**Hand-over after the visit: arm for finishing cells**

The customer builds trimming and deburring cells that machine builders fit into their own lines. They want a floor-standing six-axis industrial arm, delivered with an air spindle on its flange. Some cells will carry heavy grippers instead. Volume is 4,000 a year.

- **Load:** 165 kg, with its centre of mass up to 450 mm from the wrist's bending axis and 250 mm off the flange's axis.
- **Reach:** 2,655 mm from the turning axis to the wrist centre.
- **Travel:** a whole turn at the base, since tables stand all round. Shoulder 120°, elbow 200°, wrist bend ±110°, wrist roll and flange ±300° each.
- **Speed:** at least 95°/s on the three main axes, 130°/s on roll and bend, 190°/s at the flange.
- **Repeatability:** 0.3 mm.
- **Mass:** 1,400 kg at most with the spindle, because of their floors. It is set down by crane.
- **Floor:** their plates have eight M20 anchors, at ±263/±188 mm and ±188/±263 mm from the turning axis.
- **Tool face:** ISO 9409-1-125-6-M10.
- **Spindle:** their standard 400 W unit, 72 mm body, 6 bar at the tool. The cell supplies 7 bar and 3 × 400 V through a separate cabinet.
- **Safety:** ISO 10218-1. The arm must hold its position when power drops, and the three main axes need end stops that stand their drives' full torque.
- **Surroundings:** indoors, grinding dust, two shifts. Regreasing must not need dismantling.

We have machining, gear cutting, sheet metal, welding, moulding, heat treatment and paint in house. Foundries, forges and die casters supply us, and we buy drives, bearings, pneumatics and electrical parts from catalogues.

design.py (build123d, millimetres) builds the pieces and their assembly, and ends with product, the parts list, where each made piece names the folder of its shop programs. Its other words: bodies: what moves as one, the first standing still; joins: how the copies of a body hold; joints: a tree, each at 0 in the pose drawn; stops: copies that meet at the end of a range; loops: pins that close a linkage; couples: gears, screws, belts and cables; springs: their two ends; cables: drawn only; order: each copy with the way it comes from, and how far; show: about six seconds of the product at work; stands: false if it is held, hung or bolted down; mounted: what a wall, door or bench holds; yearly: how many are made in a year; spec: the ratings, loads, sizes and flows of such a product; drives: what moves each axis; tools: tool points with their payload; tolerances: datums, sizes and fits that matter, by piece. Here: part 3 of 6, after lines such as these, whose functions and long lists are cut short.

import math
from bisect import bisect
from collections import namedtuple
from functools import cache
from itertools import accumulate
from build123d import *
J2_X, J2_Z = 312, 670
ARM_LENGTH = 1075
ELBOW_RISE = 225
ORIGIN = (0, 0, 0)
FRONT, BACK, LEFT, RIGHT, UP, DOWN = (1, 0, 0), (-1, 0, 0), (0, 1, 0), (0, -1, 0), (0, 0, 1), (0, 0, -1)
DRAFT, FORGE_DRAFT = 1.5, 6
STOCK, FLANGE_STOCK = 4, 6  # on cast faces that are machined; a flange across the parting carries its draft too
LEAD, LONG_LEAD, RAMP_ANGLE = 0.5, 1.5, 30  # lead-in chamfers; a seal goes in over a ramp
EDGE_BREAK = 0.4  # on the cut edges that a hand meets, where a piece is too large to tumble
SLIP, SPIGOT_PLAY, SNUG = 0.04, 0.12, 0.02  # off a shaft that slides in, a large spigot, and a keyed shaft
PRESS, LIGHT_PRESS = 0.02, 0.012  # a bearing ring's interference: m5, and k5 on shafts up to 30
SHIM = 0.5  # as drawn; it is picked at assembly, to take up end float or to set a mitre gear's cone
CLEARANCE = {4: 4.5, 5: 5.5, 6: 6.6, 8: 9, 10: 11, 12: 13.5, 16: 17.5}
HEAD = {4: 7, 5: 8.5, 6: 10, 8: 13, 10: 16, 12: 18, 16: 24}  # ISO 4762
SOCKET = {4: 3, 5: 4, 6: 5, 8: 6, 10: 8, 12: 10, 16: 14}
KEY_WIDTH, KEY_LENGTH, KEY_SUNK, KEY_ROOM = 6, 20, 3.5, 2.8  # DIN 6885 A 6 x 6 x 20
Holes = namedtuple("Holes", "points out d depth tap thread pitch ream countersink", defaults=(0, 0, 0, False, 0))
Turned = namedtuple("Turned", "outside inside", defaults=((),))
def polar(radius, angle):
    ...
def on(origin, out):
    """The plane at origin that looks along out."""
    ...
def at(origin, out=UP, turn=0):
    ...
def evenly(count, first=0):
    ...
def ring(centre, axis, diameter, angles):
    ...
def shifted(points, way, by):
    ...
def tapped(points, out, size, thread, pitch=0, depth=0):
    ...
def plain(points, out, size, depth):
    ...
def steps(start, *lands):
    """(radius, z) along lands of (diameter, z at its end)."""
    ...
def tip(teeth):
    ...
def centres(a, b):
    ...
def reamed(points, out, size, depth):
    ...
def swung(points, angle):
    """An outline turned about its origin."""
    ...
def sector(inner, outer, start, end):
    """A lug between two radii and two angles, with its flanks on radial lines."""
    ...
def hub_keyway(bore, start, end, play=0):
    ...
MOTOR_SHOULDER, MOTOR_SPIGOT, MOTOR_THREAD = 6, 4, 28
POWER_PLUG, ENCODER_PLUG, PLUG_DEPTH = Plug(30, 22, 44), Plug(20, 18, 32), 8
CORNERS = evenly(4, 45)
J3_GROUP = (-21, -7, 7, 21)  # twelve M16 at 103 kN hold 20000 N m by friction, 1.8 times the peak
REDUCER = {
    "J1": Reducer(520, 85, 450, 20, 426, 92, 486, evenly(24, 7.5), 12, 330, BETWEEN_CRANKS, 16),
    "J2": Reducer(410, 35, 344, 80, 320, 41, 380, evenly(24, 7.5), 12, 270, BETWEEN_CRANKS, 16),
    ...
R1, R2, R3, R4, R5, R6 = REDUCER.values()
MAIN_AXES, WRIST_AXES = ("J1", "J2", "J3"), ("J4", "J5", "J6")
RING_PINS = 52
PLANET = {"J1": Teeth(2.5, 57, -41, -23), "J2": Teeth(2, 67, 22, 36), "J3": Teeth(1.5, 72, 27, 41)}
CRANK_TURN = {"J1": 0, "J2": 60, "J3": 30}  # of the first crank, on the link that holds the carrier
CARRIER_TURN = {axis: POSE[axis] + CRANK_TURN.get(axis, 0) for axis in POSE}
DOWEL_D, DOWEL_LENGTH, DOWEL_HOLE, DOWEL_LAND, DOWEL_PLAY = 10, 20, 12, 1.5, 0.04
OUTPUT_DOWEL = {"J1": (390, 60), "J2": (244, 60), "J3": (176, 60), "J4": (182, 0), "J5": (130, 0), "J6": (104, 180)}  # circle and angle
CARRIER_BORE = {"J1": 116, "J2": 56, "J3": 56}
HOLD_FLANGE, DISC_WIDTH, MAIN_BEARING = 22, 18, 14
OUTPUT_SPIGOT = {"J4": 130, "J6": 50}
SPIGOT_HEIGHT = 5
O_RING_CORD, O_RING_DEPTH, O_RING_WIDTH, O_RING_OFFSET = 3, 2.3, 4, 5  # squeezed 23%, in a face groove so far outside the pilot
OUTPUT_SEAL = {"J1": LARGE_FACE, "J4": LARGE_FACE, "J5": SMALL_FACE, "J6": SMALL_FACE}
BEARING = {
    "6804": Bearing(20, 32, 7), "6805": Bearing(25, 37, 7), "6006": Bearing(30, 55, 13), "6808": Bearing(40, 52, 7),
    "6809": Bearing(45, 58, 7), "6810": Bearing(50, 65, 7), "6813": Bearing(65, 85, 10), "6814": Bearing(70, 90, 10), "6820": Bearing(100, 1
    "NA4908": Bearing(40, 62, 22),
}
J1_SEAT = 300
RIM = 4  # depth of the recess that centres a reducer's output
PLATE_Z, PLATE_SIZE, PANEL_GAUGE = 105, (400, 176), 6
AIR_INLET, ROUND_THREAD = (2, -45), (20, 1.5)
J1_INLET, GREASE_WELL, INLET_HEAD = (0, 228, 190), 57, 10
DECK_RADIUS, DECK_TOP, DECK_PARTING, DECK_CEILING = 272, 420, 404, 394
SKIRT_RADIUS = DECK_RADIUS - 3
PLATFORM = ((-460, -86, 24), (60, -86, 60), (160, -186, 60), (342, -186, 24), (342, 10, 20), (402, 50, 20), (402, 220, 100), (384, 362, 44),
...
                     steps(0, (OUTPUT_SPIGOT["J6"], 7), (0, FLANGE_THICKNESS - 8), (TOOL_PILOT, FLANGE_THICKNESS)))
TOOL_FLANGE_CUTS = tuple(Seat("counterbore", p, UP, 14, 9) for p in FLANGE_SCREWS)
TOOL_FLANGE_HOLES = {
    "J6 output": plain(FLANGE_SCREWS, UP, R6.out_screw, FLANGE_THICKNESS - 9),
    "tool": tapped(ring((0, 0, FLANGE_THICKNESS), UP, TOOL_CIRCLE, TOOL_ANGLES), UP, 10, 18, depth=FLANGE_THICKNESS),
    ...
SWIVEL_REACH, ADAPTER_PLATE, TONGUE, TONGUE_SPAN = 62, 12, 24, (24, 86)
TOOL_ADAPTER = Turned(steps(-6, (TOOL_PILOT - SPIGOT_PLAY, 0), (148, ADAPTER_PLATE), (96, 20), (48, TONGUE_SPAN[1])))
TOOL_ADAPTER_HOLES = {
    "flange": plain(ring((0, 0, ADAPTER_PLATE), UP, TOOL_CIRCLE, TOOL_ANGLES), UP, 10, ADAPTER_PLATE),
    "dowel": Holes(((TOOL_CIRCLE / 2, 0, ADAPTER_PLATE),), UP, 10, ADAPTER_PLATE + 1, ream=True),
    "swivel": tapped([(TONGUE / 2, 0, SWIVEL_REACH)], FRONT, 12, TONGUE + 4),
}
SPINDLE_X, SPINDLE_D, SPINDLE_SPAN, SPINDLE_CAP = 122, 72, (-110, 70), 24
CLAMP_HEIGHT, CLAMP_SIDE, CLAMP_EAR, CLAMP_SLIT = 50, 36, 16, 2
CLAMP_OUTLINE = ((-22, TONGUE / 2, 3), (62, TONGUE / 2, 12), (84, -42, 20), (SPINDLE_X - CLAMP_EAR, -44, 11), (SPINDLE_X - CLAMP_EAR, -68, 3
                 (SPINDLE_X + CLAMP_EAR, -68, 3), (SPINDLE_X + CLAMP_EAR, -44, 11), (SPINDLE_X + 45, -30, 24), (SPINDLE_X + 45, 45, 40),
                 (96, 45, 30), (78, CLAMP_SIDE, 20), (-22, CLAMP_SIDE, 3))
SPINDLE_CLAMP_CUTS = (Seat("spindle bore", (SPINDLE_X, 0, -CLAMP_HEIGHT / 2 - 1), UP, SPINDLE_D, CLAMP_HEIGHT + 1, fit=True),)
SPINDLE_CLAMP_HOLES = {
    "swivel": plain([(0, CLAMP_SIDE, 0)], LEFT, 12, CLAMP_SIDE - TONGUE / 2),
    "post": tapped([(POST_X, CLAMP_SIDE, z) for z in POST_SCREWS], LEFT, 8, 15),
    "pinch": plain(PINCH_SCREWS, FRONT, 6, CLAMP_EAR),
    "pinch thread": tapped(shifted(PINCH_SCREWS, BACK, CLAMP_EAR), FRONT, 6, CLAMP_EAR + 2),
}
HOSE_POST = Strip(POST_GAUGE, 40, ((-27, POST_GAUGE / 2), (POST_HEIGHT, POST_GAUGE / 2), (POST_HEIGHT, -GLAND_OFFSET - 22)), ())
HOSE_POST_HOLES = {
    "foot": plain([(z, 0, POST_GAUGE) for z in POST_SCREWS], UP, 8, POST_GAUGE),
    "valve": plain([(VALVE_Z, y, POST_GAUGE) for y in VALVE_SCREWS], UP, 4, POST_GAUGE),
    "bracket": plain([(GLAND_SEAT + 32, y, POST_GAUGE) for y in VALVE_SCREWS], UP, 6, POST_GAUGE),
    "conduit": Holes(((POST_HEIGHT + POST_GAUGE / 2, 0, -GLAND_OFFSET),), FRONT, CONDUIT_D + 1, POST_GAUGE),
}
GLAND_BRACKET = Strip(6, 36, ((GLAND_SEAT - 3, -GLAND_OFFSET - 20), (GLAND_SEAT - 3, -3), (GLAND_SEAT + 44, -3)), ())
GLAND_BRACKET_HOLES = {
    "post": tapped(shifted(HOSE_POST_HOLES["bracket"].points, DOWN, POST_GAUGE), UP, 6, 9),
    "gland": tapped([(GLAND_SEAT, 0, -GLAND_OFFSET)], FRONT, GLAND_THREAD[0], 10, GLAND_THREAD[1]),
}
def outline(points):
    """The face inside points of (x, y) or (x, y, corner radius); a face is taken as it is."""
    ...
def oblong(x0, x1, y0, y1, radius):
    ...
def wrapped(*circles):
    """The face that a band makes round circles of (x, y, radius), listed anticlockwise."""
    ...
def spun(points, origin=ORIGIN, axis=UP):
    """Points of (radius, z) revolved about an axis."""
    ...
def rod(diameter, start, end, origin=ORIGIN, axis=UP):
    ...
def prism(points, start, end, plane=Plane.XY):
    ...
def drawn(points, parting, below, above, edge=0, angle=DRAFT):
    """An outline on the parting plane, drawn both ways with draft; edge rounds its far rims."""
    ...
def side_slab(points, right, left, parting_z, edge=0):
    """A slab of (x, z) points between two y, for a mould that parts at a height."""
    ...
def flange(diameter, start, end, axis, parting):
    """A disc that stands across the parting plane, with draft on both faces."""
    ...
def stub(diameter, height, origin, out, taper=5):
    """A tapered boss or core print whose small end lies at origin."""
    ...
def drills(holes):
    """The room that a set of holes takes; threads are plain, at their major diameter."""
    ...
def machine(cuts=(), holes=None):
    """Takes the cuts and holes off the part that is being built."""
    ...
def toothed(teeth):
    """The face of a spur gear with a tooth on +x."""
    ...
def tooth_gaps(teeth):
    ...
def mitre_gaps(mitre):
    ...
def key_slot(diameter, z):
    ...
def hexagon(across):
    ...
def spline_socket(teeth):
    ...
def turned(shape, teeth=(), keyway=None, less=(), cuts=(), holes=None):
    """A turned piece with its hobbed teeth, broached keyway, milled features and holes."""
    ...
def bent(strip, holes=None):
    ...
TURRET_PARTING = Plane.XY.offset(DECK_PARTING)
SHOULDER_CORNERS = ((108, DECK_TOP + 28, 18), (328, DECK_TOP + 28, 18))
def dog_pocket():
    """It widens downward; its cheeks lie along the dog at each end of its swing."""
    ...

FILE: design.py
@cache
def turret_outside():
    rise, sole = DECK_TOP - DECK_PARTING, J1_SEAT - STOCK
    shoulder = wrapped((SHOULDER_HEEL.X, DECK_PARTING, 0), (330, DECK_PARTING, 0), (J2_X, J2_Z, SHOULDER_RADIUS))
    pillar = wrapped((PIVOT_X - 64, DECK_PARTING, 0), (PIVOT_X + 100, DECK_PARTING, 0), (PIVOT_X, J2_Z, EAR_RADIUS))
    x, y, _ = J1_MOTOR_AT
    with BuildPart() as turret:
        add(spun(((0, sole), (SKIRT_RADIUS, sole), (DECK_RADIUS, DECK_PARTING), (DECK_RADIUS - 0.5, DECK_TOP, 8), (0, DECK_TOP))))
        add(drawn(PLATFORM, TURRET_PARTING, 6, rise, 6))
        for bearing, reach in GUSSETS:
            add(Rot(0, 0, bearing) * side_slab(((240, sole + 6), (DECK_RADIUS - 6, sole + 6), (reach, DECK_PARTING - 2), (240, DECK_PARTING - 2)), -11, 11, DECK_PARTING))
        add(stub(110, 12, (0, 0, DECK_TOP + 4 + STOCK), UP, 30))
        add(drawn(oblong(x - 92, x + 92, y - 92, y + 92, 24), TURRET_PARTING, 12, J1_MOTOR_Z + STOCK - DECK_PARTING))
        add(side_slab(shoulder, SHOULDER_BACK, J2_SEAT + 16, DECK_PARTING, 12))
        add([side_slab(HORN, -40, 34, DECK_PARTING), side_slab(HORN_PAD, 20, 72, DECK_PARTING)])
        add(drawn(oblong(200, BLOCK_AT[0] + BLOCK_LENGTH + 8, 56, 214, 16), TURRET_PARTING, BLOCK_SOLE + 2 - rise, 0))  # under the stop block
        add(drawn(oblong(250, DOG_HEAD[0], -84, 84, 8), TURRET_PARTING, 100, 0) - dog_pocket())
        add(Pos(*DECK_CLAMP[:2]) * drawn(oblong(-62, 62, -23, 23, 10), TURRET_PARTING, 0, DECK_CLAMP[2] + STOCK - DECK_PARTING))
        for side, front in ((1, ((90, DECK_PARTING), (37, 608, 40))), (-1, ((-186, DECK_PARTING), (-240, 600, 70)))):
            right, left = sorted((BALANCER_Y + side * (EAR_INNER - 5), BALANCER_Y + side * (EAR_OUTER + 11)))
            add(side_slab(pillar, right, left, DECK_PARTING, 6))
            add(side_slab(((PIVOT_X, DECK_PARTING), *front, (PIVOT_X + 10, J2_Z + 48)), right + 14, left - 17, DECK_PARTING, 5))
        for (x, y, top), root in zip(LIFT_POINTS, LIFT_ROOTS):
            add(drawn(wrapped((x, y, LIFT_BOSS / 2), (*root, LIFT_BOSS / 2 + 6)), TURRET_PARTING, DECK_PARTING - LIFT_SOLE, rise - 2))
            add(stub(LIFT_BOSS - 4, 12, (x, y, top + 3), UP))
        for x, top in SIDE_RIBS:
            add(drawn(oblong(x - 15, x + 15, SIDE_FACE - 48, SIDE_FACE + 5.8, 8), TURRET_PARTING, 8, top - DECK_PARTING, angle=1))
    return turret.part


@cache
def turret_room():
    mouth, ceiling, bore = R1.pilot / 2 - STOCK, DECK_CEILING - 3, R2.pilot / 2 - STOCK
    with BuildPart() as room:
        add(spun(((0, J1_SEAT - 10), (mouth, J1_SEAT - 10), (mouth, 338, 4), (256, 346, 10), (256, ceiling + 12, 10), (84, ceiling + 12, 6), (72, ceiling),
                  (40, ceiling), (39, 440), (0, 440))))
        add(prism(oblong(226, 270, -20, 20, 8), 330, 410), mode=Mode.SUBTRACT)  # boss for the dog's pin
        add(stub(94, 70, (*J1_MOTOR_AT[:2], J1_MOTOR_Z + 10), UP, DRAFT))
        add(spun(((0, J2_MOTOR_Y + 24), (200, J2_MOTOR_Y + 24, 16), (200, J2_SEAT - 44, 10), (bore, J2_SEAT - 36, 4), (bore, 45), (0, 45)), (J2_X, 0, J2_Z), LEFT))
        foot = prism(wrapped(*SHOULDER_CORNERS, (J2_X, J2_Z, 192)), -J2_SEAT, -J2_MOTOR_Y - 22, Plane.XZ)
        add(foot - spun(((0, J2_SEAT - 42), (206, J2_SEAT - 42, 12), (214, J2_SEAT - 14), (234, J2_SEAT - 12), (236, 45), (0, 45)), (J2_X, 0, J2_Z), LEFT))
        add([rod(30, 0, 27, p, LEFT) for p in TURRET_HOLES["J2 motor"].points], mode=Mode.SUBTRACT)  # bosses keep these threads out of the grease
    return room.part


@cache
def motor_well():
    """The hollow in the shoulder's back in which the J2 motor stands on its pad."""
    rim = wrapped(*SHOULDER_CORNERS, (J2_X, J2_Z, SHOULDER_RADIUS - 16))
    return drawn(rim, Plane.XZ.offset(20 - SHOULDER_BACK), J2_MOTOR_Y + 24 - SHOULDER_BACK, 0, 10) - stub(226, 10, (J2_X, J2_MOTOR_Y - STOCK, J2_Z), RIGHT, 40)


def make_turret():
    with BuildPart() as turret:
        add(turret_outside())
        add([turret_room(), motor_well()], mode=Mode.SUBTRACT)
        machine(TURRET_CUTS, TURRET_HOLES)
    return turret.part


def make_stop_dog():
    with BuildPart() as dog:
        with BuildSketch(Plane.XY.offset(DOG_SPAN[0])):
            Rectangle(DOG_THICKNESS, DOG_WIDTH)
        extrude(amount=DOG_SPAN[1] - DOG_SPAN[0])
        machine(holes=DOG_HOLES)
    return dog.part


def make_stop_block():
    with BuildPart() as block:
        with BuildSketch(Plane.XZ):
            Rectangle(BLOCK_LENGTH, BLOCK_HEIGHT, align=Align.MIN)
        extrude(amount=BLOCK_WIDTH / 2, both=True)
        machine(holes=STOP_BLOCK_HOLES)
    return block.part


def make_buffer():
    return turned(BUFFER["large"])


def make_small_buffer():
    return turned(BUFFER["small"])


def make_centre_gear():
    return turned(CENTRE_GEAR, (J1_SUN_TEETH, J1_WHEEL_TEETH))


def make_j1_pinion():
    return turned(J1_PINION, [J1_PINION_TEETH], J1_KEYWAY)


def make_j1_end_plate():
    return turned(END_PLATE)


def make_j2_input_gear():
    return turned(INPUT_GEAR["J2"], [INPUT_TEETH["J2"]], INPUT_KEYWAY)


def make_j3_input_gear():
    return turned(INPUT_GEAR["J3"], [INPUT_TEETH["J3"]], INPUT_KEYWAY)


def make_harness_bracket():
    return bent(HARNESS_BRACKET, HARNESS_BRACKET_HOLES)


# ---------------------------------------------------------------- lower arm

ARM_PARTING_PLANE = Plane.XZ.offset(-ARM_PARTING)


def arm_section(z, back, front, right, left):
    """A full, rounded outline across the arm; both halves lean in from the parting."""
    middle, half, edges = (back + front) / 2, (front - back) / 2, []
    for high in (left - ARM_PARTING, right - ARM_PARTING):
        lean = math.tan(math.radians(DRAFT + 0.5)) * abs(high)
        turns = [k * math.pi / 400 for k in range(401)]
        rise = [abs(math.sin(t)) ** (2 / ARM_FULLNESS) if 0 < k < 400 else 0 for k, t in enumerate(turns)]
        fine = [Vector(middle + (half - lean * r) * math.copysign(abs(math.cos(t)) ** (2 / ARM_FULLNESS), math.cos(t)), ARM_PARTING + high * r, z)
                for t, r in zip(turns, rise)]
        run = [0, *accumulate((b - a).length for a, b in zip(fine, fine[1:]))]
        spots = [(bisect(run, run[-1] * k / 20) - 1, run[-1] * k / 20) for k in range(1, 20)]
        points = [fine[0], *(fine[i] + (fine[i + 1] - fine[i]) * ((s - run[i]) / (run[i + 1] - run[i])) for i, s in spots), fine[-1]]
        ways = [Vector(-lean, way * high, 0).normalized() * (run[-1] / 20) for way in (1, -1)]
        edges.append(Edge.make_spline(points, ways, parameters=list(range(21)), scale=False))
    return Wire(edges)


def arm_row(z):
    """The arm's sizes at a height, on curves that pass through ARM_ROWS and never overshoot them."""
    rates = [[(v - u) / (b[0] - a[0]) for u, v in zip(a, b)] for a, b in zip(ARM_ROWS, ARM_ROWS[1:])]
    slopes = [rates[0], *([2 * p * q / (p + q) if p * q > 0 else 0 for p, q in zip(a, b)] for a, b in zip(rates, rates[1:])), rates[-1]]
    k = min(bisect([row[0] for row in ARM_ROWS], z), len(rates)) - 1
    span = ARM_ROWS[k + 1][0] - ARM_ROWS[k][0]
    t = (z - ARM_ROWS[k][0]) / span
    return [(1 + 2 * t) * (1 - t) ** 2 * a + t * (1 - t) ** 2 * span * p + t * t * (3 - 2 * t) * b + t * t * (t - 1) * span * q
            for a, b, p, q in zip(ARM_ROWS[k], ARM_ROWS[k + 1], slopes[k], slopes[k + 1])]


def arm_beam(start, end, wall=0):
    rows = [arm_row(start + (end - start) * k / 16) for k in range(17)]
    return Solid.make_loft([arm_section(z, back + wall, front - wall, right + wall, left - wall) for z, back, front, right, left in rows])


def arm_hub(radius, face, outer, z):
    inner = face - RIM - STOCK
    lean = math.tan(math.radians(DRAFT))
    return spun(((0, inner), (radius - lean * (ARM_PARTING - inner), inner), (radius, ARM_PARTING),
                 (radius - lean * (outer - ARM_PARTING), outer, 12), (0, outer)), (0, 0, z), LEFT)


def arm_relief(face, sweep, hollow, roof, z):
    """At a hub: the room for the housing beside it, and the grease hollow."""
    inner = face - RIM - STOCK
    return spun(((0, -40), (sweep + 6, -40), (sweep, inner, 6), (hollow, inner), (hollow - 8, roof, 12), (0, roof)), (0, 0, z), LEFT)


def hub_pocket():
    floor, plug = HUB_FLOOR + STOCK, ARM_PLUGS[0][1] + STOCK
    return spun(((0, plug), (24, plug), (36, floor, 6), (HUB_POCKET, floor, 4), (HUB_POCKET + 10, 340), (0, 340)), axis=LEFT)


def hub_ribs():
    """They fall from the plug's boss to the ring of screws."""
    rib = side_slab(((20, HUB_FLOOR), (114, HUB_FLOOR), (114, HUB_FLOOR + 8, 3), (20, ARM_PLUGS[0][1] - 1)), -7, 7, HUB_FLOOR)
    return [at(ORIGIN, LEFT, angle) * rib for angle in HUB_RIBS]


def kidneys(width, start, end):
    """One shape round each group of the elbow's screws; it widens outward with draft."""
    with BuildSketch() as small:
        SlotArc(Edge.make_circle(R3.out_circle / 2, start_angle=J3_GROUP[0], end_angle=J3_GROUP[-1]), width)
    with BuildSketch() as large:
        SlotArc(Edge.make_circle(R3.out_circle / 2, start_angle=J3_GROUP[0], end_angle=J3_GROUP[-1]), width + 0.14 * (end - start))
    shape = Solid.make_loft([Pos(0, 0, start) * small.wire(), Pos(0, 0, end) * large.wire()], ruled=True)
    return [at((0, 0, ARM_LENGTH), LEFT, post) * shape for post in evenly(3, 60 + CRANK_TURN["J3"])]


def arm_channel(wall=0):
    """The channel between two ribs on the outer side; it dives into the hub's pocket and fades out below the elbow."""
    sections = []
    for z, back, front, _, left in map(arm_row, range(70, 991, 40)):
        floor = left - wall - CHANNEL_DEPTH - 30 * max(0, (290 - z) / 130) ** 2 + 20 * max(0, (z - 830) / 130) ** 2
        back, front = max(back, -112) + CHANNEL_RIB - wall, min(front, 186, 130 + z / 4) - CHANNEL_RIB + wall
        corners = ((back - 12, floor + 100), (back + 8, floor, 8), (front - 8, floor, 8), (front + 12, floor + 100))
        sections.append(Pos(0, 0, z) * outline(corners).outer_wire())
    return Solid.make_loft(sections)


def stop_lug():
    with BuildPart() as lug:
        add(prism(STOP_LUG, -STOP_LUG_SIDES[1], -STOP_LUG_SIDES[0], Plane.XZ))
        fillet(lug.faces().filter_by(Axis.Y).edges(), 8)
    return lug.part

@cache
def lower_arm_outside():
    fork = wrapped((-130, 110, 8), (-CRANK_ARM, 0, FORK_RADIUS), (-130, -80, 8))
    with BuildPart() as arm:
        add(arm_beam(ARM_ROWS[0][0], ARM_ROWS[-1][0]))
        add(arm_hub(HUB_RADIUS, HUB_FACE, HUB_OUTER, 0))
        add(arm_hub(BOSS_RADIUS, BOSS_FACE, BOSS_OUTER, ARM_LENGTH))
        add(arm_channel(), mode=Mode.SUBTRACT)
        add(drawn(fork, ARM_PARTING_PLANE, FORK_SIDES[1] + STOCK - ARM_PARTING, ARM_PARTING - FORK_SIDES[0]))
        add(drawn(HEEL, ARM_PARTING_PLANE, HEEL_SIDES[1] - ARM_PARTING, ARM_PARTING - HEEL_SIDES[0]))
        add(stop_lug())
        add([stub(22, 80, (COVER_AT[0] + x, COVER_AT[1] + STOCK, COVER_AT[2] + z), LEFT) for x, z in COVER_SCREWS])
        add(stub(22, 24, shifted([ARM_EARTH], LEFT, STOCK)[0], LEFT))
        add([stub(ARM_BOSS_D, 30, p, LEFT) for p in shifted(ARM_BOSSES, LEFT, STOCK)])
        add(drawn(oblong(HUB_PAD[0] - 15, HUB_PAD[0] + 15, -32, 32, 12), ARM_PARTING_PLANE, HUB_PAD[1] + STOCK - ARM_PARTING, 20))
        for x, y, z in CLAMPS_AT:
            add(drawn(oblong(x - 62, x + 62, z - 23, z + 23, 10), Plane.XZ.offset(40 - y), 40 + STOCK, 0))
        add([arm_relief(HUB_FACE, SHOULDER_RADIUS + 11, 112, HUB_FLOOR - 14, 0), hub_pocket()], mode=Mode.SUBTRACT)
        add([arm_relief(BOSS_FACE, DRUM_RADIUS + 8, BOSS_HOLLOW, BOSS_OUTER - 16, ARM_LENGTH), *kidneys(KIDNEY_WIDTH, BOSS_FLOOR + 3, BOSS_OUTER + 5)], mode=Mode.SUBTRACT)
        add(hub_ribs())
        for bearing, side in J3_STOPS:
            abutment = swung([(along, side * behind, 4) for along, behind in J3_ABUTMENT], bearing)
            add(Pos(0, 0, ARM_LENGTH) * drawn(abutment, ARM_PARTING_PLANE, 6, ARM_PARTING - J3_LUG_SIDES[0]))
    return arm.part


@cache
def lower_arm_room():
    elbow = (0, 0, ARM_LENGTH)
    with BuildPart() as room:
        add(arm_beam(150, 980, ARM_WALL))
        add(spun(((0, BOSS_FACE + 18), (BOSS_RADIUS - 14, BOSS_FACE + 18, 6), (BOSS_RADIUS - 16, BOSS_OUTER - 13, 6), (0, BOSS_OUTER - 13)), elbow, LEFT))
        for wall in (arm_channel(ARM_WALL), *kidneys(KIDNEY_WIDTH + 14, BOSS_FACE, BOSS_OUTER),
                     spun(((0, -40), (243, -40), (238, HUB_FACE + 4, 12), (HUB_POCKET + 26, HUB_FACE + 4, 6), (HUB_POCKET + 26, 340), (0, 340)), axis=LEFT),
                     spun(((0, -40), (209, -40), (204, BOSS_FACE + 4, 12), (176, BOSS_FACE + 4), (164, BOSS_FACE + 20), (BOSS_HOLLOW + 12, BOSS_FACE + 20),
                           (BOSS_HOLLOW + 4, 340), (0, 340)), elbow, LEFT)):
            add(wall, mode=Mode.SUBTRACT)
        add([stub(56, 90, (x, 320, z), LEFT, 3) for x, z in CORE_HOLES])
        add(prism(oblong(-300, -173, BALANCER_Y - FORK_GAP / 2, BALANCER_Y + FORK_GAP / 2, 3), -130, 130))  # the fork's slot
    return room.part


def make_lower_arm():
    with BuildPart() as arm:
        add(lower_arm_outside())
        add(lower_arm_room(), mode=Mode.SUBTRACT)
        machine(LOWER_ARM_CUTS, LOWER_ARM_HOLES)
    return arm.part


def make_arm_cover():
    return bent(ARM_COVER)


def make_harness_clamp():
    return bent(HARNESS_CLAMP)


# ---------------------------------------------------------------- balancer

@cache
def balancer_housing_outside():
    rear, front, boss = BARREL_REAR - STOCK, BARREL_FRONT + FLANGE_STOCK - 0.5, TRUNNION + STOCK
    with BuildPart() as housing:
        add(spun(((0, rear - 1), (72, rear - 1), (82, BARREL_REAR + 6), (112, BARREL_REAR + 10, 20), (BARREL_RADIUS, BARREL_REAR + 80, 60),
                  (BARREL_RADIUS, front + 1), (0, front + 1))))
        add(flange(400, rear, front, UP, Plane.XZ), mode=Mode.INTERSECT)
        add(spun(((0, -boss - 1), (44, -boss - 1), (56, -110), (56, 110), (44, boss + 1), (0, boss + 1)), axis=FRONT) & flange(200, -boss, boss, FRONT, Plane.XZ))
    return housing.part


@cache
def balancer_housing_room():
    bore, mouth = BARREL_RADIUS - BARREL_WALL, BARREL_MOUTH / 2 - STOCK
    with BuildPart() as room:
        add(spun(((0, BARREL_REAR - 20), (43, BARREL_REAR - 20), (43, BARREL_REAR + 20), (104, BARREL_REAR + 22, 12), (bore, BARREL_REAR + 84, 50),
                  (bore, BARREL_FRONT - 66, 20), (mouth, BARREL_FRONT - 36), (mouth, BARREL_FRONT + 20), (0, BARREL_FRONT + 20))))
        add([stub(76, 14, (-out[0] * (NEEDLES_INNER - 10), 0, 0), out, 30) for out in (FRONT, BACK)], mode=Mode.SUBTRACT)  # behind the bearing seats
    return room.part


def make_balancer_housing():
    with BuildPart() as housing:
        add(balancer_housing_outside())
        add(balancer_housing_room(), mode=Mode.SUBTRACT)
        machine(BALANCER_HOUSING_TURNS + BALANCER_HOUSING_CUTS, BALANCER_HOUSING_HOLES)
    return housing.part


def make_balancer_cover():
    return turned(BALANCER_COVER, holes=BALANCER_COVER_HOLES)


def balancer_cap_blank():
    with BuildSketch() as blank:
        Circle(CAP_D / 2)
        Circle(2, mode=Mode.SUBTRACT)  # breather
        with PolarLocations(CAP_CIRCLE / 2, 4, 45):
            Circle(CLEARANCE[6] / 2, mode=Mode.SUBTRACT)
    return blank.face()


def make_balancer_cap():
    with BuildPart() as cap:
        extrude(balancer_cap_blank(), CAP_GAUGE)
    return cap.part


def make_guide_bush():
    return turned(GUIDE_BUSH, holes=GUIDE_BUSH_HOLES)


def make_balancer_rod():
    return turned(BALANCER_ROD)


def make_spring_plate():
    return turned(SPRING_PLATE, holes=SPRING_PLATE_HOLES)


def make_spring_guide():
    return turned(SPRING_GUIDE, holes=SPRING_GUIDE_HOLES)


def rod_eye_forging():
    half = EYE_WIDTH / 2 + FORGE_STOCK
    return drawn(EYE_OUTLINE, Plane.XY, half, half, 2.5, FORGE_DRAFT)


def make_rod_eye():
    with BuildPart() as eye:
        add(rod_eye_forging())
        machine(ROD_EYE_CUTS, ROD_EYE_HOLES)
    return eye.part


def make_pivot_pin():
    return turned(PIN["pivot"], holes=PIN_HOLES["pivot"])


def make_rod_pin():
    return turned(PIN["rod"], holes=PIN_HOLES["rod"])


def tube(outside, bore, length):
    with BuildPart() as piece:
        with BuildSketch():
            Circle(outside / 2)
            Circle(bore / 2, mode=Mode.SUBTRACT)
        extrude(amount=length)
    return piece.part


def make_outer_spring():
    return tube(OUTER_SPRING.outer, OUTER_SPRING.outer - 2 * OUTER_SPRING.wire, OUTER_FITTED)


def make_inner_spring():
    return tube(INNER_SPRING.outer, INNER_SPRING.outer - 2 * INNER_SPRING.wire, INNER_FITTED)


# ---------------------------------------------------------------- elbow housing and forearm

ELBOW_PARTING_PLANE = Plane.XZ.offset(-ELBOW_PARTING)
SOCKET_PANEL_HOLES = {"sockets": tapped([(*p, PANEL_GAUGE) for p in PANEL_SOCKETS], UP, ROUND_THREAD[0], 10, ROUND_THREAD[1])}


@cache
def elbow_housing_outside():
    face, front = J3_SEAT + STOCK, CHIN_FRONT + 7
    web = ((40, -150, 20), (150, CHIN_BOTTOM - 10, 60), (front - 2, CHIN_BOTTOM + 2, 24), (front - 2, 196, 20), (150, 196, 30), (20, 170, 20))
    with BuildPart() as housing:
        add(drawn(oblong(CASE_REAR - 7, CASE_FRONT + 7, CASE_BOTTOM, CASE_TOP + STOCK, 22), ELBOW_PARTING_PLANE,
                  CASE_SIDE + 3 - ELBOW_PARTING, CASE_SIDE + ELBOW_PARTING, 15))
        add(prism(CASE_SCOOP, CASE_REAR - 20, CASE_FRONT + 20, Plane.YZ), mode=Mode.SUBTRACT)  # room for the lower arm
        add(spun(((0, DRUM_BACK), (DRUM_RADIUS - 0.5, DRUM_BACK, 16), (DRUM_RADIUS, ELBOW_PARTING), (DRUM_MOUTH, face), (0, face)), axis=LEFT))
        add(drawn(oblong(-MOTOR_PAD, MOTOR_PAD, -MOTOR_PAD, MOTOR_PAD, 13), ELBOW_PARTING_PLANE, 0, ELBOW_PARTING - J3_MOTOR_Y + STOCK))
        add(drawn(web, ELBOW_PARTING_PLANE, CHIN_SIDES[1] - ELBOW_PARTING, 12, 10))
        add(drawn(oblong(CASE_REAR + 12, front, CHIN_BOTTOM, 130, 22), ELBOW_PARTING_PLANE, 40, ELBOW_PARTING - CHIN_SIDES[0], 8))
        add(drawn(WEB_RECESS, Plane.XZ.offset(-CHIN_SIDES[1] - RECESS_DEPTH), 0, 2 * RECESS_DEPTH, angle=30), mode=Mode.SUBTRACT)
        add(drawn(sector(*J3_LUG_RADII, J3_LUG_BEARING - J3_LUG_ROOT, J3_LUG_BEARING + J3_LUG_ROOT), ELBOW_PARTING_PLANE, J3_LUG_SIDES[1] - ELBOW_PARTING, 3))
    return housing.part


@cache
def elbow_housing_room():
    bore, (_, y, z) = R3.pilot / 2 - STOCK, PANEL_AT
    with BuildPart() as room:
        add(spun(((0, DRUM_FLOOR), (168, DRUM_FLOOR, 10), (168, J3_SEAT - 42, 8), (bore, J3_SEAT - 35, 4), (bore, 145), (0, 145)), axis=LEFT))
        add(rod(ROOT_SPIGOT - 2 * STOCK, ROOM_REAR, CASE_FRONT + 20, (0, 0, ELBOW_RISE), FRONT))
        for _, *centre in WRIST_MOTOR_AT.values():
            add(spun(((0, ROOM_REAR), (52, ROOM_REAR, 6), (52, ROOM_FRONT, 6), (0, ROOM_FRONT)), (0, *centre), FRONT))
        add([rod(24, 0, 41, p, BACK) for p in ELBOW_HOUSING_HOLES["forearm"].points], mode=Mode.SUBTRACT)  # bosses keep these threads out of the grease
        add(prism(oblong(y - 72, y + 72, z - 50, z + 46, 14), ROOM_REAR, CHIN_FRONT + 20, Plane.YZ))  # behind the sockets
        add(prism(CHIN_HOLLOW, ROOM_REAR - 2, CHIN_FRONT - 22, Plane.YZ))
        add(prism(WEB_HOLLOW, 16 - CHIN_SIDES[1], -ELBOW_PARTING - 4, Plane.XZ))
    return room.part


def make_elbow_housing():
    with BuildPart() as housing:
        add(elbow_housing_outside())
        add(elbow_housing_room(), mode=Mode.SUBTRACT)
        machine(ELBOW_HOUSING_CUTS, ELBOW_HOUSING_HOLES)
    return housing.part


def socket_panel_blank():
    with BuildSketch() as blank:
        RectangleRounded(*PANEL_SIZE, 8)
        with Locations(*PANEL_SCREWS):
            Circle(CLEARANCE[6] / 2, mode=Mode.SUBTRACT)
    return blank.face()


def make_socket_panel():
    with BuildPart() as panel:
        extrude(socket_panel_blank(), PANEL_GAUGE)
        machine(holes=SOCKET_PANEL_HOLES)
    return panel.part


def make_cable_guard():
    return bent(CABLE_GUARD)


@cache
def forearm_outside():
    end, stock = FOREARM_LENGTH, FLANGE_STOCK - 0.5
    with BuildPart() as forearm:
        add(spun(((0, ROOT_FLANGE), (104, ROOT_FLANGE), (80, 52, 40), (TUBE_RADIUS, 150, 300), (TUBE_RADIUS, end - 110, 200), (82, end - 48, 40),
                  (102, end - NOSE_FLANGE), (0, end - NOSE_FLANGE))))
        add(flange(ROOT_SPIGOT + 2 * STOCK, -6 - STOCK, ROOT_FLANGE, UP, Plane.XZ))
        add(flange(ROOT_D, -stock, ROOT_FLANGE + stock, UP, Plane.XZ))
        add(flange(NOSE_D, end - NOSE_FLANGE - stock, end + stock, UP, Plane.XZ))
        add(drawn(oblong(-TUBE_RADIUS - 3, TUBE_RADIUS + 3, 40, end - 40, 10), Plane.XZ, 26, 26, 6))  # flat band along each side
        add(drawn(oblong(-11, 11, 26, 190, 8), Plane.XZ, 0, 84, 5))  # rib under the root
        add(Solid.make_loft([Pos(0, 0, z) * outline(((-15, 50), (15, 50), (11, top, 7), (-11, top, 7))).outer_wire() for z, top in SPINE]))
        add([stub(30, 60, p, LEFT, 10) for p in shifted(FOREARM_CLIPS, LEFT, STOCK)])
    return forearm.part


@cache
def forearm_room():
    end, bore, mouth = FOREARM_LENGTH, TUBE_RADIUS - TUBE_WALL, R4.pilot / 2 - STOCK
    wall = ((bore, NOSE_WALL - 20, 8), (32, NOSE_WALL - 13), (32, NOSE_WALL + 3), (bore, NOSE_WALL + 3, 4))
    return spun(((0, -30), (38, -30), (38, 50), (bore, 60, 12), *wall, (mouth, end - 16, 10), (mouth, end + 20), (0, end + 20)))


def make_forearm():
    with BuildPart() as forearm:
        add(forearm_outside())
        add(forearm_room(), mode=Mode.SUBTRACT)
        machine(FOREARM_TURNS + FOREARM_BACK_FACES + FOREARM_RIMS + FOREARM_CUTS, FOREARM_HOLES)
    return forearm.part


def make_j4_pinion():
    return turned(WRIST_PINION["J4"], [WRIST_PINION_TEETH["J4"]], PINION_KEYWAY)


def make_j5_pinion():
    return turned(WRIST_PINION["J5"], [WRIST_PINION_TEETH["J5"]], PINION_KEYWAY)


def make_j6_pinion():
    return turned(WRIST_PINION["J6"], [WRIST_PINION_TEETH["J6"]], PINION_KEYWAY)


def make_j4_wheel():
    return turned(WHEEL["J4"], [WHEEL_TEETH["J4"]], less=[spline_socket(WHEEL_SPLINE["J4"])])


def make_j5_wheel():
    return turned(WHEEL["J5"], [WHEEL_TEETH["J5"]], less=[spline_socket(WHEEL_SPLINE["J5"])], holes=J5_WHEEL_HOLES)


def make_j6_wheel():
    return turned(WHEEL["J6"], [WHEEL_TEETH["J6"], WHEEL_SPLINE["J6"]])


def make_j4_tube():
    (d, wall, _, _), length, (rear, front) = DRIVE_TUBE["J4"], TUBE_LENGTH["J4"], J4_SPLINES
    lands = steps(LONG_LEAD, (d, rear.end), (neck_d(rear), rear.end + HOB_ROOM), (d, length - TUBE_LAND), (SEAL_LAND, SEAL_RAMP[0][1]))
    nose = (*steps(RAMP_FOOT, (neck_d(front), front.start), (tip(front), length - LONG_LEAD)), (tip(front) / 2 - LONG_LEAD, length))
    with BuildPart() as shaft:
        revolve(Plane.XZ * outline(((d / 2 - wall, 0), (d / 2 - LONG_LEAD, 0), *lands, *nose, (d / 2 - wall, length))), Axis.Z)
        add([tooth_gaps(teeth) for teeth in J4_SPLINES], mode=Mode.SUBTRACT)
    return shaft.part


def make_j5_tube():
    with BuildPart() as shaft:
        revolve(Plane.XZ * outline(J5_TUBE.outside + J5_TUBE.inside[::-1]), Axis.Z)
    return shaft.part


def make_splined_end():
    return turned(SPLINED_END, [END_SPLINE])


def make_j6_tube():
    with BuildPart() as shaft:
        revolve(Plane.XZ * outline(J6_TUBE.outside + J6_TUBE.inside[::-1]), Axis.Z)
    return shaft.part


def make_splined_hub():
    return turned(SPLINED_HUB, less=[spline_socket(HUB_SPLINE)])


# ---------------------------------------------------------------- wrist

@cache
def wrist_body_outside():
    stock, screws = FLANGE_STOCK - 1, WRIST_REAR + WRIST_FLANGE
    face, nose = J5_SEAT - stock, NOSE_SIDE + STOCK
    web = ((-235, -10, 8), (-235, -44, 10), (-95, -88, 40), (-40, -88, 10), (-40, -44, 10), (-150, -44, 20), (-170, -10, 8))
    with BuildPart() as body:
        add(spun(((0, face - 1), (WRIST_DRUM, face - 1), (WRIST_DRUM, -46, 14), (NOSE_RADIUS, -38, 6), (NOSE_RADIUS, 49, 3), (41, 50),
                  (41, nose + 1), (0, nose + 1)), axis=LEFT))
        add(flange(300, face, nose, LEFT, Plane.XY), mode=Mode.INTERSECT)
        add(spun(((0, screws), (82, screws), *NECK, (0, NECK[-1][1])), axis=FRONT))
        add(flange(WRIST_FLANGE_D, WRIST_REAR - stock, screws + stock, FRONT, Plane.XY))
        add(drawn(web, Plane.XY, 38, 38, 6))  # low enough for the head to swing over it at the ends of J5
        add(stub(20, 14, NECK_BOSS, UP, 20))
    return body.part


@cache
def wrist_body_room():
    bore, floor, land, front = R5.pilot / 2 - 3, J5_SEAT + R5.sunk + 2, NOSE_PILOT.cored / 2, NOSE_PILOT.at[0]
    collar = ((38.5, front - NOSE_PILOT.high), (land, front - 18), (land, front - 4), (38.5, front + 2))  # for the nose pilot
    with BuildPart() as room:
        add(spun(((0, WRIST_REAR - 20), (37.5, WRIST_REAR - 20), (37.5, -292), (38.5, -286), *collar, (38.5, -30), (27, -19), (0, -19)), axis=FRONT))
        add(spun(((0, J5_SEAT - 20), (bore, J5_SEAT - 20), (bore, floor, 3), (39, floor + 2, 4), (39, 28, 6), (0, 28)), axis=LEFT))
    return room.part


def make_wrist_body():
    with BuildPart() as body:
        add(wrist_body_outside())
        add(wrist_body_room(), mode=Mode.SUBTRACT)
        machine((*WRIST_BODY_BACK_FACES, *WRIST_BODY_CUTS, NOSE_PILOT), WRIST_BODY_HOLES)
    return body.part


@cache
def wrist_head_outside():
    rim, face = R6.outside / 2, J6_SEAT + FLANGE_STOCK - 1
    with BuildPart() as head:
        add(spun(((0, LUG_REAR - 2), (58, LUG_REAR), (rim, 129, 4), (rim, face + 1), (0, face + 1)), axis=FRONT))
        add(flange(300, 0, face, FRONT, Plane.XY), mode=Mode.INTERSECT)
        add(side_slab(GEAR_ARM, GEAR_ARM_SIDES[0], GEAR_ARM_SIDES[1] + STOCK + 0.5, 0))
        add(flange(COLLAR_D, COLLAR_FACE - STOCK, NOSE_SIDE, LEFT, Plane.XY))
        add(spun(((0, -34), (33, -33, 14), (33, 26), (37, 46), (37, 60), (0, 60)), (LAYSHAFT_X, 0, 0), LEFT))
        add(spun(((0, LAYSHAFT_X), (31, LAYSHAFT_X), (37, LUG_REAR + 2), (0, LUG_REAR + 2)), axis=FRONT))
        add(drawn(oblong(LUG_REAR, face - 1, YOKE_FACE - STOCK, -40, 6), Plane.XY, LUG_HALF, LUG_HALF, 4))  # the yoke's lug
    return head.part


@cache
def wrist_head_room():
    top = GEAR_ARM_SIDES[1] + 20
    with BuildPart() as room:
        add([rod(diameter, GEAR_ROOM_FLOOR + STOCK, top, (x, 0, 0), LEFT) for x, diameter in SPUR_CORES])
        add(spun(((0, -27), (26.5, -27, 10), (26.5, 28), (0, 28)), (LAYSHAFT_X, 0, 0), LEFT))
        add(rod(52, LAYSHAFT_X, J6_SEAT + 20, axis=FRONT))
    return room.part


def make_wrist_head():
    with BuildPart() as head:
        add(wrist_head_outside())
        add(wrist_head_room(), mode=Mode.SUBTRACT)
        machine(WRIST_HEAD_CUTS, WRIST_HEAD_HOLES)
    return head.part


@cache
def wrist_yoke_outside():
    rim = wrapped((J6_SEAT - 14, 14 - LUG_HALF, 14), (J6_SEAT - 14, LUG_HALF - 14, 14), (0, 0, R5.output / 2 + 12))
    return drawn(rim, Plane.XY.offset(-STOCK), 0, YOKE_THICKNESS + 2 * STOCK, 8)

def make_wrist_yoke():
    with BuildPart() as yoke:
        add(wrist_yoke_outside())
        machine(WRIST_YOKE_CUTS, WRIST_YOKE_HOLES)
        chamfer(yoke.faces().sort_by(Axis.Z)[0].outer_wire().edges(), EDGE_BREAK)
    return yoke.part


def gear_cover_blank():
    with BuildSketch() as blank:
        add(outline(GEAR_ARM))
        with Locations(*GEAR_COVER_SCREWS):
            Circle(CLEARANCE[6] / 2, mode=Mode.SUBTRACT)
    return blank.face()


def make_gear_cover():
    with BuildPart() as cover:
        extrude(gear_cover_blank(), GEAR_COVER_GAUGE)
        machine([COVER_PANEL], GEAR_COVER_HOLES)
    return cover.part


def gasket_blank():
    with BuildSketch() as blank:
        add(gear_cover_blank())
        for x, diameter in SPUR_ROOMS:
            with Locations((x, 0)):
                Circle(diameter / 2, mode=Mode.SUBTRACT)
    return blank.face()


def make_cover_gasket():
    with BuildPart() as gasket:
        extrude(gasket_blank(), GASKET_GAUGE)
    return gasket.part


def make_pinion_sleeve():
    return turned(PINION_SLEEVE, holes=PINION_SLEEVE_HOLES)


def sleeve_shim_blank():
    with BuildSketch() as blank:
        Circle(SLEEVE_RIM / 2)
        Circle(SLEEVE_ROOT / 2 + 0.5, mode=Mode.SUBTRACT)
        with PolarLocations(SLEEVE_CIRCLE / 2, 4, 45):
            Circle(CLEARANCE[5] / 2, mode=Mode.SUBTRACT)
    return blank.face()


def make_j5_pinion_shim():
    with BuildPart() as shim:
        extrude(sleeve_shim_blank(), SHIM)
    return shim.part


def make_seal_sleeve():
    return turned(SEAL_SLEEVE)


def make_j5_pinion_shaft():
    return turned(J5_PINION_SHAFT, less=[*mitre_gaps(LARGE_MITRE), spline_socket(PINION_SPLINE["J5"])])


def make_j6_pinion_shaft():
    return turned(J6_PINION_SHAFT, [PINION_SPLINE["J6"]], less=mitre_gaps(SMALL_MITRE))


def make_j5_mitre_shaft():
    return turned(MITRE_SHAFT["J5"], less=[*mitre_gaps(LARGE_MITRE), key_slot(20, SHANK_START["J5"] + SHANK_KEY)], holes=MITRE_SHAFT_HOLES["J5"])


def make_cross_shaft():
    return turned(MITRE_SHAFT["cross"], less=[*mitre_gaps(SMALL_MITRE), key_slot(20, SHANK_START["cross"] + SHANK_KEY)], holes=MITRE_SHAFT_HOLES["cross"])


def make_first_spur():
    return turned(FIRST_SPUR, [FIRST_SPUR_TEETH], SPUR_KEYWAY)


def make_second_spur():
    return turned(SECOND_SPUR, [SECOND_SPUR_TEETH], SPUR_KEYWAY)


def make_tool_flange():
    return turned(TOOL_FLANGE, cuts=TOOL_FLANGE_CUTS, holes=TOOL_FLANGE_HOLES)


# ---------------------------------------------------------------- tool

def make_tool_adapter():
    flats = [prism(oblong(side * TONGUE / 2, side * 40, -40, 40, 0), *TONGUE_SPAN) for side in (1, -1)]
    return turned(TOOL_ADAPTER, less=flats, holes=TOOL_ADAPTER_HOLES)


def make_spindle_clamp():
    with BuildPart() as clamp:
        extrude(outline(CLAMP_OUTLINE), CLAMP_HEIGHT / 2, both=True)
        machine(SPINDLE_CLAMP_CUTS, SPINDLE_CLAMP_HOLES)
        with Locations((SPINDLE_X, -SPINDLE_D / 2, 0)):
            Box(CLAMP_SLIT, SPINDLE_D, CLAMP_HEIGHT, mode=Mode.SUBTRACT)
    return clamp.part


def make_hose_post():
    with BuildPart() as post:
        add(bent(HOSE_POST))
        chamfer(post.faces().filter_by(Axis.Y).edges(), EDGE_BREAK)
        machine(holes=HOSE_POST_HOLES)
    return post.part


def make_gland_bracket():
    return bent(GLAND_BRACKET, GLAND_BRACKET_HOLES)


# ---------------------------------------------------------------- bought: motors, with the shaft along +z from the flange's face

def o_ring_groove(pilot, start):
    middle = pilot / 2 + O_RING_OFFSET
    return spun(oblong(middle - O_RING_WIDTH / 2, middle + O_RING_WIDTH / 2, start, start + O_RING_DEPTH, 0))


def octagon(across, diagonal):
    flat = diagonal / math.sqrt(2) - across / 2
    return [tuple(Vector(across / 2, y).rotate(Axis.Z, a))[:2] for a in evenly(4) for y in (-flat, flat)]


def motor_stations(motor):
    """The z at which stator, brake and encoder cap end."""
    return list(accumulate((-motor.flange - motor.stator, -motor.brake, -motor.cap)))


def motor_sockets(motor):
    """The mouths of the socket for power and brake, and of the encoder's."""
    stator, brake, cap = motor_stations(motor)
    return (motor.body / 2 + 20, 0, stator + 30), (motor.cap_d / 2 + 14, 0, (brake + cap) / 2)


def keyed_socket(diameter, mouth, length):
    key = prism(oblong(-1, 1, diameter / 2 - 4, 30, 0), -PLUG_DEPTH, 0, on(mouth, FRONT))
    return rod(diameter, -length, 0, mouth, FRONT) - (rod(diameter - 5, -PLUG_DEPTH, 0, mouth, FRONT) - key)


def make_motor_plug(plug):
    """Its elbow is set on the keyed insert in quarter turns"""
    with BuildPart() as body:
        add([rod(plug.d + 6, -PLUG_DEPTH, 8), rod(plug.d - 2, 8, plug.rise + plug.d / 2), rod(plug.d - 6, 0, plug.reach, (0, 0, plug.rise), FRONT)])  # nut, elbow, gland
        with BuildSketch():
            Circle(plug.d / 2)
            Circle(plug.d / 2 - 2.6, mode=Mode.SUBTRACT)
            with PolarLocations(plug.d / 2 - 3, 4):
                Rectangle(2.4, 2.2)
        extrude(amount=-PLUG_DEPTH, mode=Mode.SUBTRACT)
    return body.part


def make_motor_housing(motor):
    stator, _, _ = motor_stations(motor)
    with BuildPart() as housing:
        add(prism(octagon(motor.square, motor.circle + 2.4 * motor.screw), -motor.flange, 0))
        add(prism(octagon(motor.body, motor.circle - 2.2 * motor.screw), stator, -motor.flange))
        add([rod(motor.pilot - SLIP, 0, MOTOR_SPIGOT), keyed_socket(POWER_PLUG.d, motor_sockets(motor)[0], 22)])
        add([rod(motor.body - 16, stator + 10, -motor.flange - 10), rod(motor.shaft + 8.1, stator, MOTOR_SPIGOT)], mode=Mode.SUBTRACT)
        add(o_ring_groove(motor.pilot, -O_RING_DEPTH), mode=Mode.SUBTRACT)
        add(drills(plain(ring(ORIGIN, UP, motor.circle, CORNERS), UP, motor.screw, motor.flange)), mode=Mode.SUBTRACT)
    return housing.part


def make_motor_winding(motor):
    start, end = motor_stations(motor)[0] + 12, -motor.flange - 12
    return turned(Turned(steps(start, (motor.body - 26, start + 16), (motor.body - 16, end - 16), (motor.body - 26, end)), steps(start, (motor.body / 2 + 2, end))))


def make_motor_brake(motor):
    stator, brake, _ = motor_stations(motor)
    with BuildPart() as housing:
        add(prism(octagon(motor.body - 2, motor.circle - 2.2 * motor.screw - 2), brake, stator))
        add([rod(motor.body - 30, stator - 12, stator), rod(16, brake, stator)], mode=Mode.SUBTRACT)
    return housing.part


def make_motor_rotor(motor):
    stator, brake, _ = motor_stations(motor)
    width, proud, length = motor.key
    shaft = steps(brake - 12, (motor.cap_d - 30, brake - 10), (15, stator - 9), (motor.body - 36, stator - 3), (motor.shaft + 8, stator + 28),
                  (motor.body / 2, -motor.flange - 28), (motor.shaft + 8, MOTOR_SHOULDER), (motor.shaft - SNUG, motor.reach))  # code disc, brake disc, magnets
    with BuildPart() as rotor:
        add(turned(Turned(shaft)))
        with BuildSketch(Plane((0, 0, MOTOR_SHOULDER + 8 + length / 2), x_dir=UP, z_dir=FRONT)):
            SlotOverall(length, width - SLIP)
        extrude(amount=motor.shaft / 2 + proud)
        add(rod(motor.end_screw, motor.reach - MOTOR_THREAD, motor.reach), mode=Mode.SUBTRACT)
    return rotor.part


def make_encoder_cap(motor):
    _, brake, cap = motor_stations(motor)
    with BuildPart() as cover:
        add(spun(((0, cap), (motor.cap_d / 2 - 2, cap, 8), (motor.cap_d / 2, brake), (0, brake))))
        add(keyed_socket(ENCODER_PLUG.d, motor_sockets(motor)[1], 20))
        add(rod(motor.cap_d - 12, cap + 4, brake), mode=Mode.SUBTRACT)
    return cover.part


def make_encoder_board(motor):
    _, brake, _ = motor_stations(motor)
    with BuildPart() as board:
        add(rod(motor.cap_d - 12, brake - 18, brake - 16.4))
        with Locations((0, 0, brake - 19), (18, 0, brake - 15.4)):
            Box(12, 12, 2)  # counter and reading head
    return board.part


# ---------------------------------------------------------------- bought: cycloidal reducers, inside

CASE_GRIP = {"J1": 25, "J2": 22, "J3": 25, "J5": 26, "J6": 24}  # under the heads of the case screws; the J4 case is tapped
J4_INPUT_END = R4.face - 5.1


def pin_circle(axis):
    """Radius of the ring of pins, radius of one pin, and the cranks' throw."""
    radius = REDUCER[axis].pilot / 2 - MAIN_BEARING
    return radius, round(radius / 32), round(0.6 * radius / RING_PINS, 1)


def disc_room(axis):
    start = HOLD_FLANGE - REDUCER[axis].sunk
    return start, start + 2 * DISC_WIDTH + 5


def crank_places(axis):
    return [polar(centres(PLANET[axis], SUN[axis]), a) for a in evenly(3)]


def main_ratio(axis):
    return 1 + RING_PINS * PLANET[axis].count / SUN[axis].count


def unit_threads(points, out, size):
    return Holes(tuple(points), out, size, min(2.2 * size, 32))


def output_threads(axis):
    unit = REDUCER[axis]
    return unit_threads(ring((0, 0, unit.face), UP, unit.out_circle, unit.out_angles), UP, unit.out_screw)


def carrier_dowel(axis):
    circle, angle = OUTPUT_DOWEL[axis]
    return reamed(ring((0, 0, REDUCER[axis].face), UP, circle, [angle]), UP, DOWEL_D, DOWEL_LENGTH / 2)


def grease_ways(axis, depth):
    """The openings round a wrist reducer's input, by which grease passes to its discs."""
    return Holes(ring((0, 0, -REDUCER[axis].sunk), UP, input_sleeve_d(axis) + 30, evenly(3)), DOWN, 12, depth)


J4_CASE_THREADS = unit_threads(ring(ORIGIN, UP, R4.case_circle, R4.case_angles), DOWN, R4.case_screw)


def case_screw_seats(axis):
    return ring((0, 0, CASE_GRIP[axis]), UP, REDUCER[axis].case_circle, REDUCER[axis].case_angles)


def posts(axis, room=0):
    radius = pin_circle(axis)[0]
    return [wrapped(*[(*polar(share * radius, post + a), 0.1 * radius + room) for share, a in ((0.5, 0), (0.74, -14), (0.74, 14))]) for post in evenly(3, 60)]


def input_sleeve_d(axis):
    return 72 if axis == "J4" else 44


def make_reducer_case(axis):
    unit = REDUCER[axis]
    outside = steps(-unit.sunk, (unit.pilot - SLIP, 0), (unit.outside, unit.band))
    with BuildPart() as case:
        if axis in MAIN_AXES:
            (radius, pin, _), (start, end) = pin_circle(axis), disc_room(axis)
            add(turned(Turned(outside, steps(-unit.sunk, (2 * radius, end + 20), (unit.output + 14, unit.band)))))
            add([rod(2 * pin, start + 1, end - 1, p) for p in ring(ORIGIN, UP, 2 * radius, evenly(RING_PINS, CARRIER_TURN[axis]))])
        else:
            add(turned(Turned(outside, steps(-unit.sunk, (input_sleeve_d(axis) + 0.1, 8 - unit.sunk), (unit.pilot - 20, unit.band - 22), (unit.output + 0.1, unit.band)))))
            add(drills(grease_ways(axis, 10)), mode=Mode.SUBTRACT)
        add(o_ring_groove(unit.pilot, 0), mode=Mode.SUBTRACT)
        if axis in CASE_GRIP:
            add(drills(plain(case_screw_seats(axis), UP, unit.case_screw, CASE_GRIP[axis])), mode=Mode.SUBTRACT)
            add([rod(HEAD[unit.case_screw] + 1.5, 0, unit.band, p) for p in case_screw_seats(axis)], mode=Mode.SUBTRACT)
        else:
            add(drills(J4_CASE_THREADS), mode=Mode.SUBTRACT)
    return case.part


def make_reducer_carrier(axis):
    unit, planet, radius, (start, end) = REDUCER[axis], PLANET[axis], pin_circle(axis)[0], disc_room(axis)
    with BuildPart() as carrier:
        add(rod(2 * (radius - MAIN_BEARING), -unit.sunk, start))
        add([prism(post, start, end) for post in posts(axis)])
        add(turned(Turned(steps(end, (2 * (radius - MAIN_BEARING), end + 20.1), (unit.output - SLIP, unit.face)))))
        add(rod(CARRIER_BORE[axis], -unit.sunk, unit.face), mode=Mode.SUBTRACT)
        add([rod(round(radius / 3) + 0.1, -unit.sunk, end + 40, (*p, 0)) for p in crank_places(axis)], mode=Mode.SUBTRACT)
        if axis == "J1":
            add(rod(BEARING["6820"].outside, -unit.sunk, BEARING["6820"].width - unit.sunk), mode=Mode.SUBTRACT)
            add(o_ring_groove(OUTPUT_SEAL[axis], unit.face - O_RING_DEPTH), mode=Mode.SUBTRACT)
        else:
            add([rod(tip(planet) + 3, planet.start - 3, unit.face, (*p, 0)) for p in crank_places(axis)], mode=Mode.SUBTRACT)
        add(drills(output_threads(axis)) + drills(carrier_dowel(axis)), mode=Mode.SUBTRACT)
    return carrier.part


def make_reducer_crank(axis):
    """A crank with its two tapered roller cones, two needle-caged eccentrics and its planet gear."""
    planet, (radius, _, throw), (start, end) = PLANET[axis], pin_circle(axis), disc_room(axis)
    journal = round(radius / 3) / 2
    with BuildPart() as crank:
        add(rod(journal, min(planet.start, start - 18), max(planet.end, end + 18)))
        for z, way, side in ((start, -1, 1), (end, 1, -1)):
            add(spun(((0, z + way), (journal, z + way), (journal, z + 4 * way), (journal - 4, z + 17 * way), (0, z + 17 * way))))
            add(rod(round(0.4 * radius), *sorted((z - 2 * way, z - (2 + DISC_WIDTH) * way)), (0, side * throw, 0)))
        add(prism(toothed(planet), planet.start, planet.end))
    return crank.part


def make_reducer_disc(axis):
    radius, pin, throw = pin_circle(axis)

    def lobe(turn):
        spoke, swing = Vector(polar(1, turn)), Vector(polar(throw, RING_PINS * turn + 90))
        return spoke * radius - swing - (spoke * radius - swing * RING_PINS).normalized() * (pin + 0.2)

    lobes = RING_PINS - 1
    rim = [Edge.make_spline([lobe(360 * (k + step / 10) / lobes) for step in range(11)]) for k in range(lobes)]
    with BuildPart() as disc:
        with BuildSketch(Plane.XY.offset(-DISC_WIDTH / 2)):
            add(Face(Wire(rim)))
            Circle(CARRIER_BORE[axis] / 2 + 2, mode=Mode.SUBTRACT)
            with Locations(*crank_places(axis)):
                Circle(round(0.4 * radius) / 2 + 0.05, mode=Mode.SUBTRACT)
            add(posts(axis, throw + 1), mode=Mode.SUBTRACT)
        extrude(amount=DISC_WIDTH)
    return disc.part


def disc_places(axis):
    (start, end), throw = disc_room(axis), pin_circle(axis)[2]
    return Pos(0, throw, start + 2 + DISC_WIDTH / 2), Pos(0, -throw, end - 2 - DISC_WIDTH / 2) * Rot(180, 0, 0)


def make_main_bearing(axis):
    radius = pin_circle(axis)[0]
    return turned(Turned(steps(0, (2 * radius, 18)), steps(0, (2 * (radius - MAIN_BEARING) + 0.1, 18))))


def main_bearing_places(axis):
    return Pos(0, 0, 2 - REDUCER[axis].sunk), Pos(0, 0, disc_room(axis)[1] + 2)


def make_wrist_output(axis):
    """The wrist reducers' discs, bearings and lip seals are left undrawn"""
    unit = REDUCER[axis]
    spigot = [(OUTPUT_SPIGOT[axis] - SLIP, unit.face + SPIGOT_HEIGHT)] if axis in OUTPUT_SPIGOT else []
    outside = steps(12 - unit.sunk, (unit.pilot - 21, unit.band - 21.9), (unit.output - SLIP, unit.face), *spigot)
    inside = steps(12 - unit.sunk, (input_sleeve_d(axis) + 0.1, unit.face - 5), (54 if axis == "J4" else 28, outside[-1][1]))
    holes = {"output": output_threads(axis), "dowel": carrier_dowel(axis), **({"grease": grease_ways(axis, 90)} if axis == "J4" else {})}
    return turned(Turned(outside, inside), less=[o_ring_groove(OUTPUT_SEAL[axis], unit.face - O_RING_DEPTH)], holes=holes)


def make_j4_reducer_input():
    end, sleeve = J4_INPUT_END, input_sleeve_d("J4")
    outside = steps(-R4.sunk, (sleeve, 8.1 - R4.sunk), (sleeve + 10, 11.9 - R4.sunk), (sleeve, end))
    inside = steps(-R4.sunk, (SPLINE_BORE["J4 nose"], 27), (43, end - BEARING["6808"].width), (BEARING["6808"].outside - PRESS, end))
    return turned(Turned(outside, inside), less=[spline_socket(spline("J4 nose", -R4.sunk, 27))])


def make_wrist_reducer_input():
    end = SHANK_LENGTH + 1
    return turned(Turned(steps(0, (input_sleeve_d("J5"), end)), steps(0, (30, 26), (20, end))), keyway=hub_keyway(20, 26, end))


# ---------------------------------------------------------------- bought: standard parts and fittings

@cache
def make_screw(size, length):
    with BuildPart() as screw:
        add(spun(((0, -length), (size / 2 - 0.6, -length), (size / 2, 0.6 - length), (size / 2, 0), (HEAD[size] / 2, 0),
                  (HEAD[size] / 2, 0.9 * size), (0.44 * HEAD[size], size), (0, size))))
        add(prism(hexagon(SOCKET[size]), 0.45 * size, size), mode=Mode.SUBTRACT)
    return screw.part


def race(name):
    bearing = BEARING[name]
    return bearing.bore + 0.4 * (bearing.outside - bearing.bore)


def rolling_row(name, room=0):
    bore, outside, width = BEARING[name]
    return Solid.make_torus((bore + outside) / 4, 0.14 * (outside - bore) + room, Plane.XY.offset(width / 2))


@cache
def make_inner_ring(name):
    bore, _, width = BEARING[name]
    with BuildPart() as inner:
        add([turned(Turned(steps(0, (race(name), width)), steps(0, (bore, width)))), rolling_row(name)])
    return inner.part


@cache
def make_outer_ring(name):
    _, outside, width = BEARING[name]
    return turned(Turned(steps(0, (outside, width)), steps(0, (race(name) + 0.4, width))), less=[rolling_row(name, 0.1)])


def make_lip_seal(bore, outside, width):
    """The lip is drawn as it sits on the shaft; the grease side is -z."""
    profile = ((1, 0), (1, 1), (0.25, 1), (0.2, 0.7), (0, 0.3), (0.2, 0.05), (0.4, 0.05), (0.4, 0.7), (0.72, 0.7), (0.72, 0))
    with BuildPart() as seal:
        add(spun([(bore / 2 + a * (outside - bore) / 2, b * width) for a, b in profile]))
    return seal.part


@cache
def make_o_ring(pilot):
    with BuildPart() as seal:
        Torus(pilot / 2 + O_RING_OFFSET, O_RING_CORD / 2)
    return seal.part


def make_shaft_circlip(groove, thickness, width, lug, hole, gap):
    """DIN 471, as it sits in its groove."""
    inner, across = groove / 2, gap / 2 + hole
    with BuildPart() as clip:
        with BuildSketch() as flat:
            with Locations((0, 0.2 * width)):
                Circle(inner + 0.8 * width)
            with Locations((-across, -0.6 * inner), (across, -0.6 * inner)):
                Rectangle(2 * hole, inner + lug, align=(Align.CENTER, Align.MAX))
            Circle(inner + lug, mode=Mode.INTERSECT)
            Circle(inner, mode=Mode.SUBTRACT)
            Rectangle(gap, inner + 2 * lug, align=(Align.CENTER, Align.MAX), mode=Mode.SUBTRACT)
            fillet(flat.vertices(), 0.15 * width)
            with Locations([(side * across, -math.sqrt((inner + lug - hole) ** 2 - across ** 2)) for side in (1, -1)]):
                Circle(hole / 2, mode=Mode.SUBTRACT)
        extrude(amount=thickness)
    return clip.part


def make_bore_circlip(groove):
    """DIN 472, 2 thick, as it sits in its groove."""
    with BuildPart() as clip:
        with BuildSketch():
            Circle(groove / 2)
            with Locations((0, -1)):
                Circle(groove / 2 - 4, mode=Mode.SUBTRACT)
            Rectangle(14, groove, align=(Align.CENTER, Align.MAX), mode=Mode.SUBTRACT)
            with PolarLocations(groove / 2 - 3.8, 2, 254, 64):
                Circle(3.4)
                Circle(1.25, mode=Mode.SUBTRACT)
        extrude(amount=2)
    return clip.part


def make_key():
    with BuildPart() as key:
        with BuildSketch():
            SlotOverall(KEY_LENGTH - SLIP, KEY_WIDTH - SNUG)
        extrude(amount=KEY_WIDTH)
    return key.part


def make_rod_nut():
    with BuildPart() as nut:
        add(prism(hexagon(46), 0, 24))
        Hole(ROD_THREAD / 2)
    return nut.part


def make_grease_nipple():
    with BuildPart() as nipple:
        add([rod(10, -5.5, 0), prism(hexagon(11), 0, 3), spun(((0, 3), (3.5, 3), (2.4, 6), (3.25, 8), (2, 10.5), (0, 10.5)))])
    return nipple.part


def make_reducing_bush():
    with BuildPart() as bush:
        add([rod(ROUND_THREAD[0], -10, 2), prism(hexagon(22), 2, INLET_HEAD)])
        Hole(5)
    return bush.part


def make_screw_plug():
    with BuildPart() as plug:
        add(rod(10, -8, 0))
        add(prism(hexagon(5), -4, 0), mode=Mode.SUBTRACT)
    return plug.part
